Home cooks and small café kitchens serve boiled eggs in two ways: sliced for sandwiches and cut into wedges for salads. Most now keep two gadgets, or use a knife that smears the yolk. We want one hand-worked egg slicer that does both jobs on a worktop. Changing from one cut to the other must take a moment, and no cutting part may come loose and get lost in a drawer.

The user needs one hand to place the egg and one thumb to press. Whatever is lifted to load the egg must stay up by itself. Egg sticks in narrow places, so each one must be within reach of water and of a cleaning aid packed with the product.

The maker produces household goods in metal and plastic. It has no welding, and its assembly benches cannot tune products one by one.

| Item | Target or limit |
|---|---|
| Eggs, peeled and hard-boiled | 40 to 46 mm across, 52 to 60 mm long |
| Slices, apart from the two end pieces | 4 to 6 mm thick |
| Wedges | six, none under a tenth of the egg |
| Thumb press at the free edge | 25 N, giving at least 40 N on the egg |
| Strength | nothing bends at 25 N, pressed shut or forced against its open position |
| Standing | stays flat on the worktop under that 25 N press |
| Closed size | at most 140 x 110 x 40 mm |
| Mass | at most 300 g |
| Food and washing | Regulation (EC) 1935/2004; washed by hand in hot water |
| Volume | 200,000 a year |
| Factory cost | at most €4.00, packed |

## Design

**Two cuts over one egg seat**

Two cutters side by side need two openings of at least 46 mm, each with some 13 mm of rim on either side for wire anchors and screws. That is 144 mm, and the longest side allowed is 140 mm. One frame with exchangeable inserts fits, but the spare insert is the loose cutting part that the brief rules out. So I put two strung frames on one hinge over one cradle. The upper frame slices and the lower one wedges. For slices the user lifts only the upper frame; for wedges, both.

Height decides how they close. The cradle must stand 36 mm high to hold the egg, and the frames are 7.5 and 9.5 mm deep. Stacked above it they would make 53 mm. Instead, each frame has a round window and drops over the cradle, so the closed height stays 36 mm.

The hinge axis lies 53 mm behind the cradle's middle, at the back of the rims that surround the windows. The slicing frame's tip is 107 mm from the axis, and the middle of a large egg is 58 mm away: 25 N x 107 / 58 = 46 N on the egg. The wedging frame gives 25 x 112 / 58 = 48 N. A longer tip would press harder, but would overhang the base more and tip it sooner.

**Holding an egg against wires that swing**

The wires come down on an arc, so they also push the egg forward, with about 26 N of the 46 N. The cradle's fins therefore rise from 24 mm at the hinge to 36 mm at the front.

Nine slicing wires at 5 mm pitch run square to the hinge axis, so each stays in its own straight slot as it swings. Three wedging wires cross at 60 degrees. One shares the middle slot. The other two leave their planes as they swing: at the height of the fin tops their crossing is about 6 mm nearer the hinge than when shut. Their slots widen upward, mostly on that side.

The cradle has two hollows. A bed across the slots, with its floor at 19.5 mm, takes an egg for round slices. A cup with its floor at 17 mm takes it for wedges or oval slices. The cup leans 50 degrees toward the hinge. The upper end of a 60 mm egg then lies 58 mm from the axis and its middle 57 mm, and the crossing swings at 58 mm, so it enters at the end and passes through the middle. An upright egg would be cut askew.

Shut, the slicing wires lie at 14.8 mm, 2 mm below the cup and at least 1.6 mm clear of their slot floors. At 13 mm, where all but the middle slot end, the slots are 2 mm wide, which leaves 0.85 mm beside a 0.3 mm wire.

**Tight wires without tuning**

Separate slicing wires would mean eighteen ends to fix and nine tensions to set, on benches that cannot tune. I use one length per frame, laced to and fro, with two ends to tie.

The wire is hard-drawn stainless spring steel, 0.3 mm. At the rated press each wedging wire carries 16 N. Taken as a point load at mid-span, and leaving out the tension at rest, the pull is (16² x 13,400 / 8)^(1/3) = 75 N, or about 1,070 MPa; with 24 N at rest, 84 N or 1,190 MPa. A 0.2 mm wire would reach about 1,830 MPa, too close to its strength for daily use.

Zinc creeps under steady pull, so the wire must not hang on the frame. It hooks round tongues on a flat ring of 1 mm stainless 304. Four screws draw the ring up into the frame, and the window's rounded lip pushes every span 0.5 mm aside. That tightens a wire laced at 8 N to an estimated 10 to 24 N, still to be measured. The geometry sets the tension, not the worker.

**Frames, base and pin**

A frame needs a window lip, screw bosses and hinge lugs. Pressed stainless would need its blind screw bosses fixed on as extra pieces, and the maker has no welding. Die-cast zinc brings everything in one shot, which also serves the €4.00 aim. Walls of 1.6 mm keep the mass down. The castings need draft, rounded corners and room for chrome plating in the bores.

The base is injection moulded in ABS. In zinc, the same walls would weigh about six times as much, and plating throws badly into 2 mm slots. Moulding asks for draft, slots wide enough for steel blades, and a cradle cored from below. The cores leave 2 mm under the slicing slots. Two side pins in the mould form the hinge bore.

Five knuckles share one pin: base in the middle, wedging lugs beside it, slicing lugs outermost. The pin is knurled where it sits in the base. Its far end is 4 mm in 4.1 mm bores and its near end 4.4 mm in 4.5 mm bores, so the knurl can pass through the near lugs. Both frames turn freely and neither drags the other.

There is no spring or latch. At 100 degrees the slicing frame rests on a stop behind the base's knuckle, and the wedging frame rests against the slicing frame. Both are past upright, so weight holds them. This stop sets the pin's worst load. If someone holds the base and forces both frames back with 25 N at the wedging frame's tip, the stop, about 5.5 mm behind the axis, sees 25 x 112 / 5.5 = 510 N. Each outer lug pulls with 255 N, at least 6.6 mm from the knuckle: 255 x 6.6 / 6.3 mm³ = at least 265 MPa. That is above the 205 MPa or so at which annealed 304 may start to yield, and with the pull at mid-lug it is 255 x 9.7 / 6.3 = 393 MPa. The pin therefore needs drawn wire with a yield strength above that, which isn't in the model yet.

**Cleaning**

The slots are open at both ends, so they rinse through. The rings stand back from the window collars, so water passes behind them too. A separate polypropylene brush with four nylon tufts is meant to reach the rest. Its reach into the ring channels and the 0.2 mm gaps between the hinge lugs isn't shown; any gap it can't clean must be widened.

Bought in are the wire on spools, eight M2 x 5 thread-forming screws, and the bristle filament with its staple wire.

**Putting it together**

1. Lace each ring, wind the wire ends twice round the end tongues and press these shut.
2. Screw each ring into its frame, which tightens the wire.
3. Lower the wedging frame over the cradle, then the slicing frame.
4. Line up the bores and press the pin in from the near side, thin end first.
5. Swing both frames and check that no wire rubs.
6. Tuft the brush and pack it.

**Check against the brief**

- **Eggs:** met on paper. A 46 x 60 mm egg in the bed clears the slicing window by an estimated 3 mm, or 0.9 mm if it lies level along the wires, which is too close to trust before a trial with the largest eggs. An egg propped away from the hinge has no seat and would meet the collar.
- **Slices:** met, 5 mm. The end pieces of a 60 mm egg are 10 mm.
- **Wedges:** to be tested. I estimate 14 to 19% of the egg each, but a large, very slippery egg may tip forward and cut unevenly.
- **Force on the egg:** met only for a push square to the frame, 46 N slicing and 48 N wedging. A thumb 10 mm in from the tip still gives about 42 N. Pressed straight down, 25 N gives about 38 N at the egg's middle, a miss that stays open: the buyer must accept a square push, or allow a closed length of about 145 mm for longer levers.
- **Strength:** to be tested. The forced-open case governs; a pin as soft as annealed stock could start to bend at about 13 to 19 N. The ABS knuckle and stop, which take the same 510 N, must be worked out before release.
- **Standing flat:** met on paper with the frames shut; during the cut, only with the other hand on the tail. If the plate ended 50 mm in front of the cradle's middle, the wedging frame would overhang it by 9 mm, and on its outermost ledge the base would lift at about 21 N, or 24 N with an egg in place. The plate therefore reaches 53 mm, at the price of finger room under the frame's edge: the wedging frame keeps 6 mm of overhang and holds to 21 x 9 / 6 = 31.5 N. The slicing frame, which would hold to an estimated 31 N with 4 mm of overhang, has 1 mm and holds to 31 x 4 / 1 = 124 N. While a frame is still on its way down through the egg, a 25 N push square to it tips the base forward, so the other hand must steady the base. The hand that placed the egg is free for this, but the open slicing frame would cover a tail that ended 11 mm behind the hinge axis, so the tail runs 15 mm further, to 26 mm. The push has its longest arm about the plate's front edge, some 85 mm, when the wedging wires first meet the egg; a hand on the end of the tail, 125 mm behind that edge, then has to hold down at most 25 x 85 / 125 = 17 N. Without that hand the limit is missed; unless the buyer agrees to its use, the base needs a suction foot.
- **Staying open:** met, both frames rest past upright.
- **Closed size:** met, 138 x 95 x 36 mm.
- **Mass:** estimated at 252 g, to be weighed.
- **Food and washing:** to be tested. The regulation calls for suppliers' declarations and migration tests, hot water for a washing trial. The ring channels are open and steel lies on plated zinc, so the slicer must be dried after rinsing.
- **Volume:** every made piece suits permanent tooling at 200,000 a year, but the bench time for lacing 400,000 rings has still to be worked out.
- **Cost:** not costed. The laced wire, one-shot castings, single pin and moulded base serve it.

Two trade-offs remain. At the front of the cradle the slicing frame can play about 0.5 mm to either side, within its wires' room. And the tail is 4 mm thick, with a few spots of about 5 mm in the cradle, where sink marks may show.

design.py (build123d, millimetres) builds the pieces and their assembly, and ends with product, the parts list, where each made piece names the folder of its shop programs. Its other words: bodies: what moves as one, the first standing still; joins: how the copies of a body hold; joints: a tree, each at 0 in the pose drawn; after: joints that move first; flexible: thin and springy; stops: copies that meet at the end of a range; order: each copy with the way it comes from, and how far; show: about six seconds of the product at work; set: formed after fitting; beside: lies by the product; yearly: how many are made in a year; spec: the ratings, loads, sizes and flows of such a product.

FILE: design.py
"""Two-frame egg slicer and wedger, with its cleaning brush."""
from collections import namedtuple
from math import cos, hypot, radians, sin, sqrt, tan

from build123d import *


# Egg-shaped outlines about the cradle's axis: tip, half width, radius and x centre of the flanks, back edge
BASE_OVAL = (53, 42.5, 68, -3, -52)
WEDGER_OVAL = (59, 47.5, 80, 8, -48.5)
SLICER_OVAL = (54, 47.5, 72, 2, -53)
CORNER_R, FRAME_CORNER_R = 1, 3

# Hinge: five knuckles on one pin
HINGE_X, HINGE_Z = -53, 9.4
KNUCKLE_R, KNUCKLE_HALF, STOP_L = 4, 7.5, 6.5
LUG_W, LUG_GAP, HEEL_R = 6.2, 0.2, 1
# A solid, stepped pin: its knurl holds in the base, and both frames swing freely on it
PIN_D, PIN_L, PIN_LEAD, LUG_BORE_D = 4, 40, (0.4, 1), 4.1
KNURL_D, KNURL_L = 4.05, 12  # drawn smooth, at the mean diameter of its teeth, whose crests are 4.2 to 4.3
NEAR_PIN_D, NEAR_BORE_D = 4.4, 4.5  # the pin goes in through the near lugs, whose wider bores clear the crests
WEDGER_OPEN, SLICER_OPEN = 36, 65
FULL_OPEN = 100  # past upright, so that a frame's weight keeps it open
THUMB_N = 25  # rated force of the hand at a frame's tip

# Base
PLATE_H, BASE_WALL, BASE_DRAFT, PLATE_EDGE_R = 4, 2, 1, 0.8
TAIL_X, TAIL_W, TAIL_R = -79, 38, 180  # the tail reaches out from under the open slicing frame, for the hand that steadies the base
PLATE_T, NECK_X = 3, -37  # behind NECK_X the plate is solid and carries the opening stop
CRADLE_R, CRADLE_TOP, CRADLE_SHOULDER, PEAK_R, CRADLE_FOOT_R, CRADLE_EDGE_R = 30, 36, 21, 26, 0.6, 1.5
CROWN, CROWN_BLEND_R = ((-31, 24), (-7, 28), (14, CRADLE_TOP)), 10  # x, z: the fins rise to the front, where the wires push the egg
# Two egg-shaped hollows, both above the shut wires: x of the middle, floor, and lean toward the hinge
EGG_R, EGG_HALF = 23, 30
CUP = (-7, 17, 50)  # for wedges and oval slices: the egg points at the oncoming wires, with its middle on the arc of their crossing
CROSS_BED = (-5, 19.5, 0)  # for round slices: the egg lies from cheek to cheek
SLOT_W, FLARE_BACK, FLARE_FRONT, FIN_EDGE_R = 2, 8, 2.5, 0.4
CHEEK_TOP, SLOT_FLOOR, WELL_R = 28.5, 13, 4.5
FOOT_D, KNUCKLE_CORE_TOP = 5, 5.5  # underside
CHEEK_CORE_X, CHEEK_CORE_L = 3.5, 15

# Frames, each from its own underside
FRAME_WALL, FRAME_DRAFT, ROOT_R = 1.6, 2, 0.8
WEDGER_H, LEDGE_W, SHOULDER_ANGLE, WEDGER_EDGE_R, WEDGER_INSIDE_R = 7.5, 0.8, 20, 0.8, 2
SLICER_EDGE_H, SLICER_H, SLICER_EDGE_R, SLICER_WINDOW_EDGE_R = 4.5, 9.5, 1.2, 2
DOME_X, DOME_A, DOME_B, DOME_TOP_R = 3, 49, 45.6, 36.5
HOOD_Z = 1.6  # the slicing frame roofs over the inner knuckles; wide open, this hood's edge lies on the base's stop
DOME_ROWS = ((0, 0), (0.45, 0.25), (0.8, 0.58), (1, 1))  # share of the rise, share of the way in
STANDOFF, PAD = 0.4, (1, 8)  # shut, each frame bears only at its front, on pegs or a pad
WEDGER_Z = PLATE_H + STANDOFF
SLICER_Z = WEDGER_Z + WEDGER_H + STANDOFF

# Each window: x of its middle, radius, and the angles of the two front screws of its ring
Harp = namedtuple("Harp", "x window_r screw_angles")
WEDGER, SLICER = Harp(5, 36, (45, -45)), Harp(0, 34, (28, -37))

# Wire rings and their screws
RING_OUT_R, RING_T, RING_SEAT = 44.5, 1, 2
RING_BACK = 3.8  # a ring stands back from its window, so that water and the brush pass between it and the collar
TONGUE_ROOT, EYE_R, TONGUE_EDGE_R = 0.2, 1, 0.45  # tongues curl back from the inner edge; their edges are coined round
TONGUE_OPEN, TONGUE_SHUT, TONGUE_LEG = 180, 215, 3  # as stamped, and as the two end tongues are pressed shut after lacing
SCREW_D, SCREW_L, SCREW_PITCH, HEAD_D, HEAD_H = 2, 5, 0.4, 4, 0.8
BOSS_D, PILOT_D, PILOT_FLOOR_D, PILOT_DEPTH, SCREW_HOLE_D = 4.2, 1.88, 1.74, 4.7, 2.2
PEG_R, PEG_ANGLE, PEG_D = 37.8, 25, 2  # pegs that stop the wedging frame on the plate
WEB_T, WEB_Z = 1.4, 3.5

# Wires, hard drawn
WIRE_D, WIRE_BEND_R, WIRE_CROSS_R = 0.3, 0.6, 100
SPANS, PITCH, SECTOR = 9, 5, 60
# Laced at 8 N; the screws then draw the ring past the collar's rounded lip, which stretches each span to between 10 and 24 N
LIP_W, LIP_R, LIP_PRESS = 1.2, 0.5, 0.5
EYE_Z = RING_T + EYE_R
COLLAR_Z = RING_SEAT + EYE_R - LIP_PRESS + WIRE_D / 2
WRAP = (RING_T + WIRE_D) / 2  # from the middle of a tongue's metal to the middle of the wire on it

# Brush
BRUSH_AT, BRUSH_ANGLE = (27, -57.5), 40
BRUSH_L, GRIP_W, GRIP_T, BRUSH_HEAD_T, BRUSH_PARTING = 69, 10.4, 3.6, 6.4, 1.5
BRUSH_SIDE = ((0, 9.3, 1.6), (6.5, 9.3, 3), (15, 3.2, 12), (26, 3.2, 14), (33, GRIP_W / 2, 5))  # x, half width, corner radius
BRUSH_SLOPE, BRUSH_BLEND_R, BRUSH_TOP_R, BRUSH_FOOT_R = (7, 22), 20, 1.4, 1
BRUSH_CORE_X, BRUSH_CORE, BRUSH_CORE_DEPTH = 10, (3, 3.5), 2.6
HANG_D, PANEL_X, PANEL_L, PANEL_W, PANEL_DEPTH = 4.5, 48, 21, 4.6, 0.4
TUFTS, TUFT_PITCH, TUFT_D, TUFT_L = 4, 4.2, 2.5, 18
STRANDS, STRAND_ROOT, STRAND_TIP = 5, 0.37, 0.83  # strands a side, and their pitch at root and tip
TUFT_DEPTH, TUFT_GRIP, STAPLE = 5, 0.08, (3.1, 0.3, 1.5)

STANDING, HANGING = (Align.CENTER, Align.CENTER, Align.MIN), (Align.CENTER, Align.CENTER, Align.MAX)


def polar(radius, angle, z=0):
    return Vector(radius * cos(radians(angle)), radius * sin(radians(angle)), z)


def swung(angle, z):
    """Where a frame whose underside lies at z when shut stands, opened by angle."""
    return Pos(HINGE_X, 0, HINGE_Z) * Rot(0, -angle, 0) * Pos(-HINGE_X, 0, z - HINGE_Z)


def screw_places(harp):
    return [polar((harp.window_r + RING_BACK + RING_OUT_R) / 2, angle + turn) for turn in (0, 180) for angle in harp.screw_angles]


SPAN_Y = [(i - (SPANS - 1) / 2) * PITCH for i in range(SPANS)]
PEGS = [polar(PEG_R, a) for a in (PEG_ANGLE, -PEG_ANGLE)]
WEDGER_LUG_Y = KNUCKLE_HALF + LUG_GAP + LUG_W / 2
SLICER_LUG_Y = WEDGER_LUG_Y + LUG_GAP + LUG_W


def tongue_place(harp, angle, arrives, leaves):
    """A tongue at the ring's inner edge, between two lines that run toward angle: the axis of its eye, with x outward, its width,
    and the corners at which the wire arrives and leaves."""
    side = 1 if leaves > arrives else -1
    radius = harp.window_r + RING_BACK - TONGUE_ROOT - EYE_R - RING_T / 2
    a, b = (polar(sqrt(radius**2 - y**2), angle) + polar(y, angle + 90, EYE_Z) for y in (arrives + side * WRAP, leaves - side * WRAP))
    out, span = Vector(a.X + b.X, a.Y + b.Y).normalized(), polar(1, angle)
    corners = [p + polar(s * WRAP, angle + 90) + span * WRAP * (1 - s * out.dot(polar(1, angle + 90))) / out.dot(span) for p, s in ((a, -side), (b, side))]
    return Plane((a + b) / 2 + out * (EYE_R + RING_T / 2), x_dir=out, z_dir=(0, 0, 1)), (b - a).length + RING_T, corners


# Tongues in the order of lacing; two of the wedger's only lead the wire on to the next span
SLICER_TONGUES = [tongue_place(SLICER, 0, y - PITCH, y) if i % 2 else tongue_place(SLICER, 180, PITCH - y, -y) for i, y in enumerate([*SPAN_Y, SPAN_Y[-1] + PITCH])]
WEDGER_TONGUES = [tongue_place(WEDGER, k * SECTOR, arrives * PITCH, leaves * PITCH)
                  for k, arrives, leaves in ((0, 1, 0), (3, 0, 1), (3.5, -0.5, 0.5), (4, -1, 0), (1, 0, 1), (1.5, -0.5, 0.5), (2, -1, 0), (5, 0, -1))]


def oval(sizes, inset=0):
    """An egg-shaped outline: a round tip, two flanks and a straight back."""
    tip, half, flank_r, flank_x, back = sizes
    flank = Vector(flank_x, half - flank_r)
    tip_x = (flank.length**2 - (flank_r - tip) ** 2) / (2 * (flank_r - tip + flank_x))
    flank_r, back = flank_r - inset, back + inset
    blend = flank + (Vector(tip_x, 0) - flank).normalized() * flank_r
    corner = Vector(back, flank.Y + sqrt(flank_r**2 - (back - flank_x) ** 2))
    with BuildSketch() as outline:
        with BuildLine():
            ThreePointArc((blend.X, -blend.Y), (tip - inset, 0), blend)
            RadiusArc(blend, corner, -flank_r)
            Line(corner, (back, -corner.Y))
            RadiusArc((back, -corner.Y), (blend.X, -blend.Y), -flank_r)
        make_face()
    return outline.sketch


def drafted(outline, z, height, angle):
    """An outline at z, extruded up or down, with sides that lean in."""
    parting = Plane((0, 0, z), z_dir=(0, 0, height))
    with BuildPart() as block:
        extrude(Pos(0, 0, z) * outline, abs(height), dir=parting.z_dir)
        draft(block.faces().sort_by(Axis.Z)[1:-1], parting, angle)
    return block.part


def base_outline(inset=0):
    """The plate with its tail, whose back edge is slightly bowed."""
    with BuildSketch() as outline:
        add(oval(BASE_OVAL, inset))
        with Locations((TAIL_X - 1, 0)):
            Rectangle(-TAIL_X, TAIL_W - 2 * inset, align=(Align.MIN, Align.CENTER))
        with Locations((TAIL_X + TAIL_R, 0)):
            Circle(TAIL_R - inset, mode=Mode.INTERSECT)
        fillet(outline.vertices().filter_by(lambda v: v.X < -CRADLE_R), CORNER_R)
    return outline.sketch


def frame_outline(sizes, inset=0):
    with BuildSketch() as outline:
        add(oval(sizes, inset))
        fillet(outline.vertices().group_by(Axis.X)[0], FRAME_CORNER_R - inset / 2)
    return outline.sketch


def hollow(x, floor, lean, wall=0, across=False):
    """The room for an egg that rests at floor; with wall, the same grown by a wall"""
    with BuildPart() as egg:
        with BuildSketch(Plane.XZ):
            Ellipse(EGG_R + wall, EGG_HALF + wall)
            split(bisect_by=Plane.YZ)
        revolve(axis=Axis.Z)
    high = EGG_R if across else hypot(EGG_HALF * cos(radians(lean)), EGG_R * sin(radians(lean)))
    return Pos(x, 0, floor + high) * Rot(90 * across, -lean, 0) * egg.part


def cradle():
    """Eight fins between two cheeks, dished for the egg."""
    slope, high = tan(radians(BASE_DRAFT)), CRADLE_TOP + 1 - PLATE_H
    with BuildPart() as tower:
        with BuildSketch(Plane.XZ) as section:
            shoulder = (CRADLE_R - slope * (CRADLE_SHOULDER - PLATE_H), CRADLE_SHOULDER)
            with BuildLine():
                Polyline((PEAK_R, CRADLE_TOP + 1), (0, CRADLE_TOP + 1), (0, PLATE_H - 1), (CRADLE_R + 1, PLATE_H - 1), (CRADLE_R + 1, PLATE_H), (CRADLE_R, PLATE_H), shoulder)
                TangentArc(shoulder, (PEAK_R, CRADLE_TOP + 1), tangent=(-slope, 1))
            make_face()
            fillet(section.vertices().sort_by_distance((CRADLE_R, PLATE_H))[0], CRADLE_FOOT_R)
        revolve(axis=Axis.Z)
        with BuildSketch(Plane.XZ) as crown:
            Polygon(*CROWN, (CRADLE_R, CRADLE_TOP), (CRADLE_R, 2 * CRADLE_TOP), (CROWN[0][0], 2 * CRADLE_TOP), align=None)
            fillet(crown.vertices().filter_by(lambda v: abs(v.X) < PEAK_R), CROWN_BLEND_R)
        extrude(amount=CRADLE_R + 1, both=True, mode=Mode.SUBTRACT)
        fillet(tower.edges().filter_by(lambda e: e.geom_type != GeomType.LINE and e.bounding_box().min.Z > CRADLE_SHOULDER + 1), CRADLE_EDGE_R)
        # Slots for the slicing wires, open at both ends; the fins between them are rounded
        with BuildSketch(Plane.YZ):
            with Locations([(y, SLOT_FLOOR) for y in SPAN_Y]):
                Trapezoid(SLOT_W + 2 * slope * high, high, 90 - BASE_DRAFT, rotation=180, align=(Align.CENTER, Align.MAX))
        extrude(amount=CRADLE_R + 2, both=True, mode=Mode.SUBTRACT)
        walls = tower.faces().filter_by(GeomType.PLANE).filter_by(lambda f: abs(f.normal_at().Y) > 0.99)
        fillet(walls.edges().filter_by(lambda e: e.bounding_box().max.Z > SLOT_FLOOR + 0.1), FIN_EDGE_R)
        for egg in (hollow(*CUP), hollow(*CROSS_BED, across=True)):
            add(egg, mode=Mode.SUBTRACT)
        # The middle slot also takes a wedging wire, and goes down to the plate
        with BuildSketch(Plane.YZ):
            with Locations((0, SLOT_FLOOR)):
                Trapezoid(SLOT_W, SLOT_FLOOR - PLATE_H, 90 - BASE_DRAFT, rotation=180, align=(Align.CENTER, Align.MIN))
        extrude(amount=CRADLE_R + 2, both=True, mode=Mode.SUBTRACT)
        # The cheeks end flat, and the two corners that would stand as spikes in front of them are cut down
        corner = Vector(WEDGER.x + SPAN_Y[-1] / tan(radians(SECTOR)), SPAN_Y[-1])
        far = corner + polar(CRADLE_R, SECTOR)
        for z, way in ((CHEEK_TOP, -1), (SLOT_FLOOR, 1)):
            with BuildSketch(Plane.XY.offset(z)):
                Polygon(*[corner, (way * far.length, corner.Y), (way * far.length, far.Y), far][::way], align=None)
                mirror(about=Plane.XZ)
            extrude(amount=high, mode=Mode.SUBTRACT)
        # Cross slots flare toward the hinge, because the wires swing in on an arc
        for side in (1, -1):
            across = polar(1, side * (SECTOR - 90))
            with BuildSketch(Plane((WEDGER.x, 0, PLATE_H), x_dir=across, z_dir=across.cross(Vector(0, 0, 1)))):
                with BuildLine():
                    TangentArc((SLOT_W / 2, 0), (FLARE_FRONT, high), tangent=(slope, 1))
                    TangentArc((-SLOT_W / 2, 0), (-FLARE_BACK, high), tangent=(-slope, 1))
                    Line((-SLOT_W / 2, 0), (SLOT_W / 2, 0))
                    Line((-FLARE_BACK, high), (FLARE_FRONT, high))
                make_face()
            extrude(amount=CRADLE_R + 2 * WEDGER.x, both=True, mode=Mode.SUBTRACT)
        with Locations((WEDGER.x, 0, PLATE_H)):
            Cone(WELL_R, WELL_R + slope * high, high, align=STANDING, mode=Mode.SUBTRACT)
    return tower.part


def cradle_cores():
    """Pockets that hollow the cradle's six sectors and its two cheeks from below"""
    foot = PLATE_H - PLATE_T
    with BuildPart() as cores:
        with BuildSketch(Plane.XY.offset(foot)) as sectors:
            Circle(CRADLE_R - BASE_WALL)
            with Locations((WEDGER.x, 0)):
                for angle in range(0, 180, SECTOR):
                    Rectangle(3 * CRADLE_R, SLOT_W + 2 * BASE_WALL, rotation=angle, mode=Mode.SUBTRACT)
            fillet(sectors.vertices(), CORNER_R)
        extrude(amount=SLOT_FLOOR - BASE_WALL - foot, taper=BASE_DRAFT)
        with BuildSketch(Plane.XY.offset(foot)) as cheeks:
            with Locations((CHEEK_CORE_X, SPAN_Y[-1] + SLOT_W / 2 + BASE_WALL)):
                Rectangle(CHEEK_CORE_L, CRADLE_R, align=(Align.CENTER, Align.MIN))
            Circle(CRADLE_R - BASE_WALL - 0.2, mode=Mode.INTERSECT)
            fillet(cheeks.vertices(), CORNER_R)
            mirror(about=Plane.XZ)
        extrude(amount=CHEEK_TOP - PLATE_T - foot, taper=BASE_DRAFT)
        add(hollow(*CROSS_BED, BASE_WALL, across=True), mode=Mode.SUBTRACT)
    return cores.part


def make_base():
    with BuildPart() as base:
        add(drafted(base_outline(), 0, PLATE_H, 2 * BASE_DRAFT))
        fillet(base.edges().group_by(Axis.Z)[-1], PLATE_EDGE_R)
        add(cradle())
        # Middle knuckle of the hinge
        with BuildPart() as knuckle:
            with BuildSketch(Plane.XY.offset(PLATE_H)):
                with Locations((HINGE_X, 0)):
                    Rectangle(2 * KNUCKLE_R, 2 * KNUCKLE_HALF)
            extrude(amount=HINGE_Z + KNUCKLE_R - PLATE_H, taper=BASE_DRAFT / 2)
            fillet(knuckle.edges().filter_by(Axis.Y).group_by(Axis.Z)[-1], KNUCKLE_R - 0.2)
        # The opening stop behind it slopes as the hood's edge does when it lies there
        with BuildPart():
            with BuildSketch(Plane.XY.offset(PLATE_H)):
                with Locations((HINGE_X, 0)):
                    Rectangle(STOP_L, 2 * KNUCKLE_HALF, align=(Align.MAX, Align.CENTER))
            extrude(amount=HINGE_Z - PLATE_H, taper=BASE_DRAFT / 2)
            split(bisect_by=Plane(swung(FULL_OPEN, SLICER_Z) * Location((HINGE_X, 0, 0), (0, 90 + FRAME_DRAFT, 0))), keep=Keep.BOTTOM)
        with Locations((HINGE_X, 0, HINGE_Z)):
            Cylinder(PIN_D / 2, PIN_L, rotation=(90, 0, 0), mode=Mode.SUBTRACT)
        # Recessed underside with a middle foot; cradle and knuckle cored
        with BuildPart(mode=Mode.SUBTRACT):
            add(drafted(frame_outline((*BASE_OVAL[:-1], NECK_X - BASE_WALL), BASE_WALL), 0, PLATE_H - PLATE_T, 2 * BASE_DRAFT))
            with Locations((WEDGER.x, 0)):
                Cylinder(FOOT_D / 2, PLATE_H, mode=Mode.SUBTRACT)
        add(cradle_cores(), mode=Mode.SUBTRACT)
        with BuildSketch():
            with Locations((HINGE_X - 1, 0)):
                RectangleRounded(KNUCKLE_R + STOP_L - 3 * BASE_WALL, 2 * (KNUCKLE_HALF - BASE_WALL), CORNER_R)
        extrude(amount=KNUCKLE_CORE_TOP, taper=BASE_DRAFT, mode=Mode.SUBTRACT)
    return base.part


def dome(sink=0):
    """The crown of the slicing frame, from an oval foot to the round window; sunk by a wall, its inside."""
    with BuildPart() as crown:
        for rise, way in DOME_ROWS:
            with BuildSketch(Plane.XY.offset(SLICER_EDGE_H + rise * (SLICER_H - SLICER_EDGE_H) - sink)):
                with Locations((DOME_X * (1 - way), 0)):
                    Ellipse(*(r + (DOME_TOP_R - r) * way - sink / 2 for r in (DOME_A, DOME_B)))
        loft()
    return crown.part


def lugs(profile, y, parting):
    """Two hinge lugs of one side profile, drafted both ways from the parting."""
    with BuildPart() as pair:
        with BuildSketch(Plane.XY.offset(parting)):
            with Locations((HINGE_X, y), (HINGE_X, -y)):
                Rectangle(6 * KNUCKLE_R, LUG_W)
        extrude(amount=SLICER_H, both=True, taper=FRAME_DRAFT / 2)
        extrude(Plane.XZ * profile, PIN_L, both=True, mode=Mode.INTERSECT)
    return pair.part


def ring_room(shell_room, ceiling, harp, pegs=()):
    """The room under a frame, less the collar, screw bosses and pegs that stand in it"""
    spread = SLICER_H * tan(radians(FRAME_DRAFT))
    with BuildPart() as room:
        add(Pos(-harp.x, 0) * shell_room)
        with BuildSketch(Plane.XZ) as collar:
            lip, root = (harp.window_r + LIP_W, COLLAR_Z), (harp.window_r + FRAME_WALL, ceiling - ROOT_R / 2)
            Polygon((0, COLLAR_Z), lip, root, Vector(root) + polar(FRAME_WALL * 2, 20), (0, SLICER_H), align=None)
            fillet(collar.vertices().sort_by_distance(root)[0], ROOT_R)
            fillet(collar.vertices().sort_by_distance(lip)[0], LIP_R)
        revolve(axis=Axis.Z, mode=Mode.SUBTRACT)
        for place, z, r in [(p, RING_SEAT, BOSS_D / 2) for p in screw_places(harp)] + [(p, 0, PEG_D / 2) for p in pegs]:
            with Locations(place + (0, 0, z)):
                Cone(r, r + spread, SLICER_H, align=STANDING, mode=Mode.SUBTRACT)
        for place in screw_places(harp):  # webs tie the bosses to the collar
            with BuildSketch(Plane(place + (0, 0, WEB_Z), x_dir=place, z_dir=(0, 0, 1))):
                Rectangle(place.length - harp.window_r, WEB_T, align=(Align.MAX, Align.CENTER))
            extrude(amount=SLICER_H, taper=-FRAME_DRAFT, mode=Mode.SUBTRACT)
        with Locations([p + (0, 0, RING_SEAT) for p in screw_places(harp)]):
            Cone(PILOT_D / 2, PILOT_FLOOR_D / 2, PILOT_DEPTH, align=STANDING)
    return Pos(harp.x, 0) * room.part


def window(harp, top, edge_r):
    """The window, with a rounded upper edge and lip."""
    lip, mouth = (harp.window_r, COLLAR_Z), (harp.window_r + (top - COLLAR_Z) * tan(radians(FRAME_DRAFT)), top)
    with BuildPart() as opening:
        with BuildSketch(Plane.XZ) as section:
            Polygon((0, 0), (harp.window_r + LIP_W / 2, COLLAR_Z), lip, mouth, (RING_OUT_R, top), (RING_OUT_R, top + 1), (0, top + 1), align=None)
            fillet(section.vertices().sort_by_distance(mouth)[0], edge_r)
            fillet(section.vertices().sort_by_distance(lip)[0], LIP_R)
        revolve(axis=Axis.Z)
    return Pos(harp.x, 0) * opening.part

def make_wedging_frame(drilled=True):
    axis_z, back = HINGE_Z - WEDGER_Z, WEDGER_OVAL[-1]
    with BuildSketch() as lug:
        with Locations((HINGE_X, axis_z)):
            Circle(KNUCKLE_R)
        Polygon((HINGE_X - 1, axis_z - KNUCKLE_R + 0.3), (back + 0.5, 0), (back + 3, 0), (back + 3, WEDGER_H), (HINGE_X, WEDGER_H), align=None)
    with BuildPart() as inside:
        add(drafted(frame_outline(WEDGER_OVAL, FRAME_WALL), 0, WEDGER_H - FRAME_WALL, FRAME_DRAFT))
        fillet(inside.edges().group_by(Axis.Z)[-1], WEDGER_INSIDE_R)
    with BuildPart() as frame:
        # Turned-down edge, then a narrow ledge and the flat top
        add(drafted(frame_outline(WEDGER_OVAL), axis_z, -axis_z, FRAME_DRAFT / 2))
        add(drafted(frame_outline(WEDGER_OVAL, LEDGE_W), axis_z, WEDGER_H - axis_z, SHOULDER_ANGLE))
        fillet(frame.edges().group_by(Axis.Z)[-1], WEDGER_EDGE_R)
        add(lugs(lug.sketch, WEDGER_LUG_Y, axis_z))
        add(ring_room(inside.part, WEDGER_H - FRAME_WALL, WEDGER, PEGS), mode=Mode.SUBTRACT)
        add(window(WEDGER, WEDGER_H, WEDGER_EDGE_R), mode=Mode.SUBTRACT)
        with Locations([p + (WEDGER.x, 0) for p in PEGS]):
            Cone(PEG_D / 2 - 0.05, PEG_D / 2, STANDOFF, align=HANGING)
        if drilled:
            with Locations((HINGE_X, 0, axis_z)):
                Cylinder(LUG_BORE_D / 2, 2 * PIN_L, rotation=(90, 0, 0), mode=Mode.SUBTRACT)
                Cylinder(NEAR_BORE_D / 2, PIN_L, rotation=(90, 0, 0), align=STANDING, mode=Mode.SUBTRACT)
    return frame.part


def make_slicing_frame(drilled=True):
    axis_z, back = HINGE_Z - SLICER_Z, WEDGER_OVAL[-1]
    heel = (HINGE_X - KNUCKLE_R + SLICER_EDGE_H * tan(radians(FRAME_DRAFT)), SLICER_EDGE_H)
    with BuildSketch() as lug:
        with BuildLine():
            ThreePointArc((HINGE_X - KNUCKLE_R, axis_z), (HINGE_X, axis_z - KNUCKLE_R), (HINGE_X + KNUCKLE_R, axis_z))
            Polyline((HINGE_X + KNUCKLE_R, axis_z), (HINGE_X + KNUCKLE_R + 0.1, 0), (HINGE_X + KNUCKLE_R + 0.1, SLICER_EDGE_H), heel,
                     (HINGE_X - KNUCKLE_R, 0), (HINGE_X - KNUCKLE_R, axis_z))
        make_face()
        fillet(lug.vertices().sort_by_distance(heel)[0], HEEL_R)
    with BuildPart() as inside:
        add(drafted(frame_outline((*SLICER_OVAL[:-1], back), FRAME_WALL), 0, SLICER_EDGE_H - FRAME_WALL, FRAME_DRAFT))
        fillet(inside.edges().group_by(Axis.Z)[-1], ROOT_R)
        add(dome(FRAME_WALL))
    with BuildPart() as frame:
        add(drafted(frame_outline(SLICER_OVAL), 0, SLICER_EDGE_H, FRAME_DRAFT))
        fillet(frame.edges().group_by(Axis.Z)[-1], SLICER_EDGE_R)
        add(dome())
        with BuildPart(mode=Mode.SUBTRACT) as hood:
            with BuildSketch():
                with Locations((HINGE_X, 0)):
                    Rectangle(2 * (back - HINGE_X), 2 * SLICER_LUG_Y - LUG_W)
            extrude(amount=HOOD_Z, taper=FRAME_DRAFT / 2)
            fillet(hood.edges().group_by(Axis.Z)[-1].filter_by(Axis.Y), CORNER_R)
        add(lugs(lug.sketch, SLICER_LUG_Y, 0))
        add(ring_room(inside.part, SLICER_H - FRAME_WALL, SLICER), mode=Mode.SUBTRACT)
        add(window(SLICER, SLICER_H, SLICER_WINDOW_EDGE_R), mode=Mode.SUBTRACT)
        with BuildSketch():
            with Locations((SLICER_OVAL[0] - FRAME_WALL / 2 - 0.1, 0)):
                RectangleRounded(*PAD, STANDOFF)
        extrude(amount=-STANDOFF)
        if drilled:
            with Locations((HINGE_X, 0, axis_z)):
                Cylinder(LUG_BORE_D / 2, 2 * PIN_L, rotation=(90, 0, 0), mode=Mode.SUBTRACT)
                Cylinder(NEAR_BORE_D / 2, PIN_L, rotation=(90, 0, 0), align=STANDING, mode=Mode.SUBTRACT)
    return frame.part


def tongue_leg(curl):
    """The straight end of a tongue that is curled so far; all tongues have one length of metal."""
    return TONGUE_LEG + radians(TONGUE_SHUT - curl) * (EYE_R + RING_T / 2)


def ring(harp, tongues, end_curl):
    """A flat ring whose tongues hook back over the wire; the first and the last are curled to end_curl"""
    with BuildPart() as carrier:
        with BuildSketch():
            Circle(RING_OUT_R)
            Circle(harp.window_r + RING_BACK, mode=Mode.SUBTRACT)
            with Locations(screw_places(harp)):
                Circle(SCREW_HOLE_D / 2, mode=Mode.SUBTRACT)
            for eye, width, _ in tongues:
                with Locations(Pos(0, 0, -EYE_Z) * eye.location):
                    Rectangle(RING_T, width, align=(Align.MIN, Align.CENTER))
        extrude(amount=RING_T)
        for (eye, width, _), curl in zip(tongues, [end_curl, *[TONGUE_OPEN] * (len(tongues) - 2), end_curl]):
            with BuildPart(mode=Mode.PRIVATE) as tongue:
                with BuildSketch(Plane.YZ):
                    with Locations((0, -EYE_R - RING_T / 2)):
                        RectangleRounded(width, RING_T, TONGUE_EDGE_R)
                revolve(axis=Axis.Y, revolution_arc=curl)
                extrude(tongue.faces().filter_by(lambda f: f.area > width * RING_T / 2).filter_by(GeomType.PLANE).sort_by(Axis.Z)[-1], tongue_leg(curl))
            add(eye * tongue.part)
    return carrier.part


def make_slicing_ring(end_curl=TONGUE_SHUT):
    return ring(SLICER, SLICER_TONGUES, end_curl)


def make_wedging_ring(end_curl=TONGUE_SHUT):
    return ring(WEDGER, WEDGER_TONGUES, end_curl)


def tied_off(tongue, start):
    """A wire's end, from the corner start: two turns round the tongue, then under its tip, which is pressed down on it"""
    eye, width, _ = tongue
    leg, far = eye.location * Rot(0, TONGUE_SHUT - 180, 0), 1 if eye.to_local_coords(start).Y < 0 else -1
    under, over = EYE_R - WIRE_D / 2, EYE_R + RING_T + WIRE_D / 2
    step = -under * tan(radians(TONGUE_SHUT / 2)) / 3  # three steps along, the leg is one wire above the ring
    turn_r = hypot(step, over - under) / 2
    passes = [(0, under), (0, over), (step, under), (2 * step, over), (3 * step, under)]
    corners = []
    for i, half_turn in enumerate(zip(passes, passes[1:])):
        y = far * (-1) ** i * ((width - RING_T) / 2 + turn_r)
        corners += [((leg * Pos(x, y, z)).position, turn_r if i else WIRE_BEND_R) for x, z in half_turn]
    return corners + [((leg * Pos(3 * step, far * (width - RING_T) / 2, under)).position, 0)]


def lacing(harp, tongues, lifts=(0,) * SPANS):
    """The corners of a wire and their radii: through each tongue's eye, and under the collar's lip. lifts: how far each span rides over the others."""
    points, lifts = [p for *_, pair in tongues for p in pair][1:-1], iter(lifts)
    corners = [(points[0], WIRE_BEND_R)]
    for a, b in zip(points, points[1:]):
        if (b - a).length > harp.window_r:
            way, lift = (b - a).normalized(), next(lifts)
            middle = a - way * a.dot(way) - (0, 0, LIP_PRESS)
            half = way * sqrt((harp.window_r + LIP_W - LIP_R + WIRE_D / 3) ** 2 - middle.X**2 - middle.Y**2)
            corners += [(middle - half, WIRE_BEND_R), *[(middle + (0, 0, lift), WIRE_CROSS_R)] * bool(lift), (middle + half, WIRE_BEND_R)]
        corners.append((b, WIRE_BEND_R))
    return tied_off(tongues[0], points[0])[::-1] + corners + tied_off(tongues[-1], points[-1])


SLICER_LACING = lacing(SLICER, SLICER_TONGUES)
WEDGER_LACING = lacing(WEDGER, WEDGER_TONGUES, (-WIRE_D - 0.01, 0, WIRE_D + 0.01))


def wire(corners):
    with BuildPart() as laced:
        with BuildLine() as path:
            start = corners[0][0]
            for (a, _), (b, r), (c, _) in zip(corners, corners[1:], corners[2:]):
                into, out = (b - a).normalized(), (c - b).normalized()
                lead = r * tan(radians(into.get_angle(out)) / 2)
                if (b - start).length > lead + 0.001:
                    Line(start, b - into * lead)
                start = TangentArc(b - into * lead, b + out * lead, tangent=into) @ 1
            Line(start, corners[-1][0])
        with BuildSketch(Plane(corners[0][0], z_dir=corners[1][0] - corners[0][0])):
            Circle(WIRE_D / 2)
        sweep(path=path.wire())
    return laced.part


def make_slicing_wire():
    return wire(SLICER_LACING)


def make_wedging_wire():
    return wire(WEDGER_LACING)


def make_ring_screw():
    """Thread-forming M2 screw with a thin head and a cross recess"""
    with BuildPart() as screw:
        Cylinder(SCREW_D / 2, SCREW_L, align=HANGING)
        chamfer(screw.edges().sort_by(Axis.Z)[0], SCREW_PITCH)
        Cylinder(HEAD_D / 2, HEAD_H, align=STANDING)
        fillet(screw.edges().sort_by(Axis.Z)[-1], HEAD_H / 2)
        with BuildSketch(Plane.XY.offset(HEAD_H)):
            Rectangle(SCREW_D, SCREW_D / 4)
            Rectangle(SCREW_D / 4, SCREW_D)
        extrude(amount=-HEAD_H, mode=Mode.SUBTRACT)
    return screw.part


def pin_profile():
    """Radius and z, from the far end of the hinge pin to its thicker near end."""
    far, near = ([(KNURL_D / 2, step), (d / 2, step + PIN_LEAD[0]), (d / 2, PIN_L / 2 - PIN_LEAD[1]), (d / 2 - PIN_LEAD[0], PIN_L / 2), (0, PIN_L / 2)]
                 for d, step in ((PIN_D, KNURL_L / 2), (NEAR_PIN_D, KNUCKLE_HALF)))
    return [(r, -z) for r, z in far[::-1]] + near


def make_hinge_pin():
    """Chamfered at both ends, with a straight knurl in the middle and a shoulder that stops at the base's knuckle"""
    with BuildPart() as pin:
        with BuildSketch(Plane.XZ):
            Polygon(*pin_profile(), align=None)
        revolve(axis=Axis.Z)
    return pin.part


TUFT_PLACES = [Location((0, (i - (TUFTS - 1) / 2) * TUFT_PITCH, BRUSH_HEAD_T / 2), (0, -90, 0)) for i in range(TUFTS)]
HANG_X = BRUSH_L - GRIP_W / 2


def brush_outline():
    side = [(x, y) for x, y, _ in BRUSH_SIDE]
    with BuildSketch() as outline:
        with BuildLine():
            Polyline((HANG_X, GRIP_W / 2), *side[::-1], *[(x, -y) for x, y in side], (HANG_X, -GRIP_W / 2))
            ThreePointArc((HANG_X, -GRIP_W / 2), (BRUSH_L, 0), (HANG_X, GRIP_W / 2))
        make_face()
        for x, _, r in BRUSH_SIDE:
            fillet(outline.vertices().filter_by_position(Axis.X, x - 0.01, x + 0.01), r)
    return outline.sketch


def make_brush_handle():
    with BuildPart() as handle:
        for height in (BRUSH_HEAD_T, -BRUSH_PARTING):
            add(drafted(brush_outline(), BRUSH_PARTING, height, BASE_DRAFT))
        # The thick head runs down into the flat grip
        with BuildSketch(Plane.XZ) as relief:
            Polygon((-1, BRUSH_HEAD_T), (BRUSH_SLOPE[0], BRUSH_HEAD_T), (BRUSH_SLOPE[1], GRIP_T), (BRUSH_L + 1, GRIP_T),
                    (BRUSH_L + 1, 2 * BRUSH_HEAD_T), (-1, 2 * BRUSH_HEAD_T), align=None)
            fillet(relief.vertices().filter_by_position(Axis.X, 0, BRUSH_L), BRUSH_BLEND_R)
        extrude(amount=GRIP_W, both=True, mode=Mode.SUBTRACT)
        top = handle.faces().filter_by(lambda f: f.normal_at().Z > 0.9)
        fillet([e for e in top.edges() if top.edges().count(e) == 1], BRUSH_TOP_R)
        fillet(handle.edges().group_by(Axis.Z)[0], BRUSH_FOOT_R)
        with Locations((HANG_X, 0, GRIP_T / 2)):
            Cone(HANG_D / 2, HANG_D / 2 + 0.1, GRIP_T, mode=Mode.SUBTRACT)
        with BuildSketch(Plane.XY.offset(GRIP_T)):
            with Locations((PANEL_X, 0)):
                RectangleRounded(PANEL_L, PANEL_W, 0.8)
        extrude(amount=-PANEL_DEPTH, taper=10, mode=Mode.SUBTRACT)
        with Locations(TUFT_PLACES):
            Cylinder(TUFT_D / 2, 2 * TUFT_DEPTH, mode=Mode.SUBTRACT)
        # The head is cored from below
        with BuildSketch():
            with Locations((BRUSH_CORE_X, 0)):
                Ellipse(*BRUSH_CORE)
        extrude(amount=BRUSH_CORE_DEPTH, mode=Mode.SUBTRACT)
    return handle.part


def make_tuft():
    with BuildPart() as tuft:
        Cylinder((TUFT_D + TUFT_GRIP) / 2, TUFT_DEPTH, align=HANGING)
        with Locations((0, 0, 1 - TUFT_DEPTH)):  # the staple in the fold bites into the wall of its hole
            Box(*STAPLE, align=STANDING)
        strands = []
        for root, tip in zip(*(GridLocations(pitch, pitch, STRANDS, STRANDS) for pitch in (STRAND_ROOT, STRAND_TIP))):
            way = tip.position + (0, 0, TUFT_L) - root.position
            strands.append(Solid.make_cone(STRAND_ROOT / 2 - 0.02, STRAND_TIP / 2 - 0.02, way.length + 0.2, Plane(root.position - way.normalized() * 0.2, z_dir=way)))
        add(strands)
    return tuft.part


if __name__ == "__main__":
    wedger, slicer = swung(WEDGER_OPEN, WEDGER_Z), swung(SLICER_OPEN, SLICER_Z)
    wedger_seat, slicer_seat = (frame * Pos(harp.x, 0, RING_SEAT - RING_T) for frame, harp in ((wedger, WEDGER), (slicer, SLICER)))
    brush = Pos(*BRUSH_AT) * Rot(0, 0, BRUSH_ANGLE)
    screw, tuft = make_ring_screw(), make_tuft()
    assembly = Compound(children=[
        make_base(),  # Base-1
        wedger * make_wedging_frame(),  # Wedging frame-1
        wedger_seat * make_wedging_ring(),  # Wedging ring-1
        wedger_seat * make_wedging_wire(),  # Wedging wire-1
        *[wedger_seat * Location(p, (180, 0, 0)) * screw for p in screw_places(WEDGER)],  # Ring screw
        slicer * make_slicing_frame(),  # Slicing frame-1
        slicer_seat * make_slicing_ring(),  # Slicing ring-1
        slicer_seat * make_slicing_wire(),  # Slicing wire-1
        *[slicer_seat * Location(p, (180, 0, 0)) * screw for p in screw_places(SLICER)],  # Ring screw
        Location((HINGE_X, 0, HINGE_Z), (90, 0, 0)) * make_hinge_pin(),  # Hinge pin-1
        brush * make_brush_handle(),  # Brush handle-1
        *[brush * place * tuft for place in TUFT_PLACES],  # Tuft
    ])

WEDGER_SCREWS = [f"Ring screw-{i}" for i in range(1, 5)]
SLICER_SCREWS = [f"Ring screw-{i}" for i in range(5, 9)]
TUFT_COPIES = [f"Tuft-{i + 1}" for i in range(TUFTS)]
HINGE = {"type": "hinge", "on": "base", "at": [HINGE_X, 0, HINGE_Z], "axis": [0, -1, 0], "holds_by": "posed"}


def strung(name, angle, screws, way_in):
    """The steps that lace a ring and screw it into its frame."""
    below = [sin(radians(angle)), 0, -cos(radians(angle))]
    return [{"group": f"{name} harp", "steps": [{"put": [f"{name} ring-1"]}, {"put": [f"{name} wire-1"], "in_place": "wound"}]},
            {"group": name, "steps": [{"put": [f"{name} frame-1"]}, {"put": [f"@{name} harp"], "from": below, "travel": 15},
                                      {"put": screws, "from": below, "travel": 10}]},
            {"put": [f"@{name}"], "from": way_in, "travel": 90}]


product = {
    "name": "Two-frame egg slicer and wedger",
    "yearly": 200000,
    "pieces": {
        "Base": {"folder": "base", "material": "ABS", "finish": "#751422 plastic"},
        "Wedging frame": {"folder": "wedging_frame", "material": "zinc", "finish": "chrome"},
        "Slicing frame": {"folder": "slicing_frame", "material": "zinc", "finish": "chrome"},
        "Wedging ring": {"folder": "wedging_ring", "material": "stainless steel 304", "finish": "stainless steel", "set": True},
        "Slicing ring": {"folder": "slicing_ring", "material": "stainless steel 304", "finish": "stainless steel", "set": True},
        "Wedging wire": {"folder": "wedging_wire", "material": "stainless spring steel 301", "finish": "stainless steel", "flexible": True},
        "Slicing wire": {"folder": "slicing_wire", "material": "stainless spring steel 301", "finish": "stainless steel", "flexible": True},
        "Brush handle": {"folder": "brush_handle", "material": "PP", "finish": "black plastic"},
        "Ring screw": {"bought": "thread-forming thin-head screw M2x5, cross recess, stainless A2", "material": "stainless steel 304", "finish": "stainless steel",
                       "threads": [{"male": True, "d": SCREW_D, "pitch": -SCREW_PITCH, "from": [0, 0, 0], "to": [0, 0, -SCREW_L]}]},
        "Hinge pin": {"folder": "hinge_pin", "material": "stainless steel 304", "finish": "stainless steel"},
        # The maker buys the filament and staple wire, and a tufting machine folds each tuft in
        "Tuft": {"bought": "nylon bristle tuft 2.5 x 23, with its staple", "material": "PA6", "finish": "black plastic", "flexible": True},
    },
    "bodies": {
        "base": ["Base-1", "Hinge pin-1"],
        "wedger": ["Wedging frame-1", "Wedging ring-1", "Wedging wire-1", *WEDGER_SCREWS],
        "slicer": ["Slicing frame-1", "Slicing ring-1", "Slicing wire-1", *SLICER_SCREWS],
    },
    "joins": [
        ["Hinge pin-1", "Base-1", "press"],  # by its knurl
        *[[f"{name} ring-1", f"{name} wire-1", "stake"] for name in ("Wedging", "Slicing")],  # each end is wound twice round a tongue, which is then pressed down on it
        *[[tuft, "Brush handle-1", "press"] for tuft in TUFT_COPIES],  # stapled
    ],
    "joints": [
        {**HINGE, "name": "wedge", "moves": "wedger", "range": [-WEDGER_OPEN, FULL_OPEN - WEDGER_OPEN], "after": {"slice": FULL_OPEN - SLICER_OPEN}},
        {**HINGE, "name": "slice", "moves": "slicer", "range": [-SLICER_OPEN, FULL_OPEN - SLICER_OPEN], "after": {"wedge": -WEDGER_OPEN}},
    ],
    "stops": [
        {"joint": "wedge", "at": -WEDGER_OPEN, "between": ["Wedging frame-1", "Base-1"]},
        {"joint": "wedge", "at": FULL_OPEN - WEDGER_OPEN, "between": ["Wedging frame-1", "Slicing frame-1"]},
        {"joint": "slice", "at": -SLICER_OPEN, "between": ["Slicing frame-1", "Wedging frame-1"]},
        {"joint": "slice", "at": FULL_OPEN - SLICER_OPEN, "between": ["Slicing frame-1", "Base-1"]},
    ],
    "order": [
        {"put": ["Base-1"]},
        *strung("Wedging", WEDGER_OPEN, WEDGER_SCREWS, [0, 0, 1]),
        *strung("Slicing", SLICER_OPEN, SLICER_SCREWS, [-1, 0, 1]),
        {"put": ["Hinge pin-1"], "from": [0, -1, 0], "travel": PIN_L + 5},
        {"group": "brush", "steps": [{"put": ["Brush handle-1"]},
                                     *[{"put": [tuft], "from": list(polar(-1, BRUSH_ANGLE)), "travel": TUFT_DEPTH + TUFT_L} for tuft in TUFT_COPIES]]},
        {"put": ["@brush"], "from": [0, -1, 0], "travel": 60},
    ],
    "beside": ["Brush handle-1", *TUFT_COPIES],
    "spec": {"loads": [{"joint": "slice", "newtons": THUMB_N}, {"joint": "wedge", "newtons": THUMB_N}]},
    "show": [
        {"move": {"slice": FULL_OPEN - SLICER_OPEN}, "seconds": 0.8},
        {"move": {"wedge": FULL_OPEN - WEDGER_OPEN}, "seconds": 0.8},
        {"move": {"wedge": -WEDGER_OPEN}, "seconds": 1.5},
        {"move": {"slice": -SLICER_OPEN}, "seconds": 1.5},
        {"move": {"slice": 0}, "seconds": 0.8},
        {"move": {"wedge": 0}, "seconds": 0.6},
    ],
}
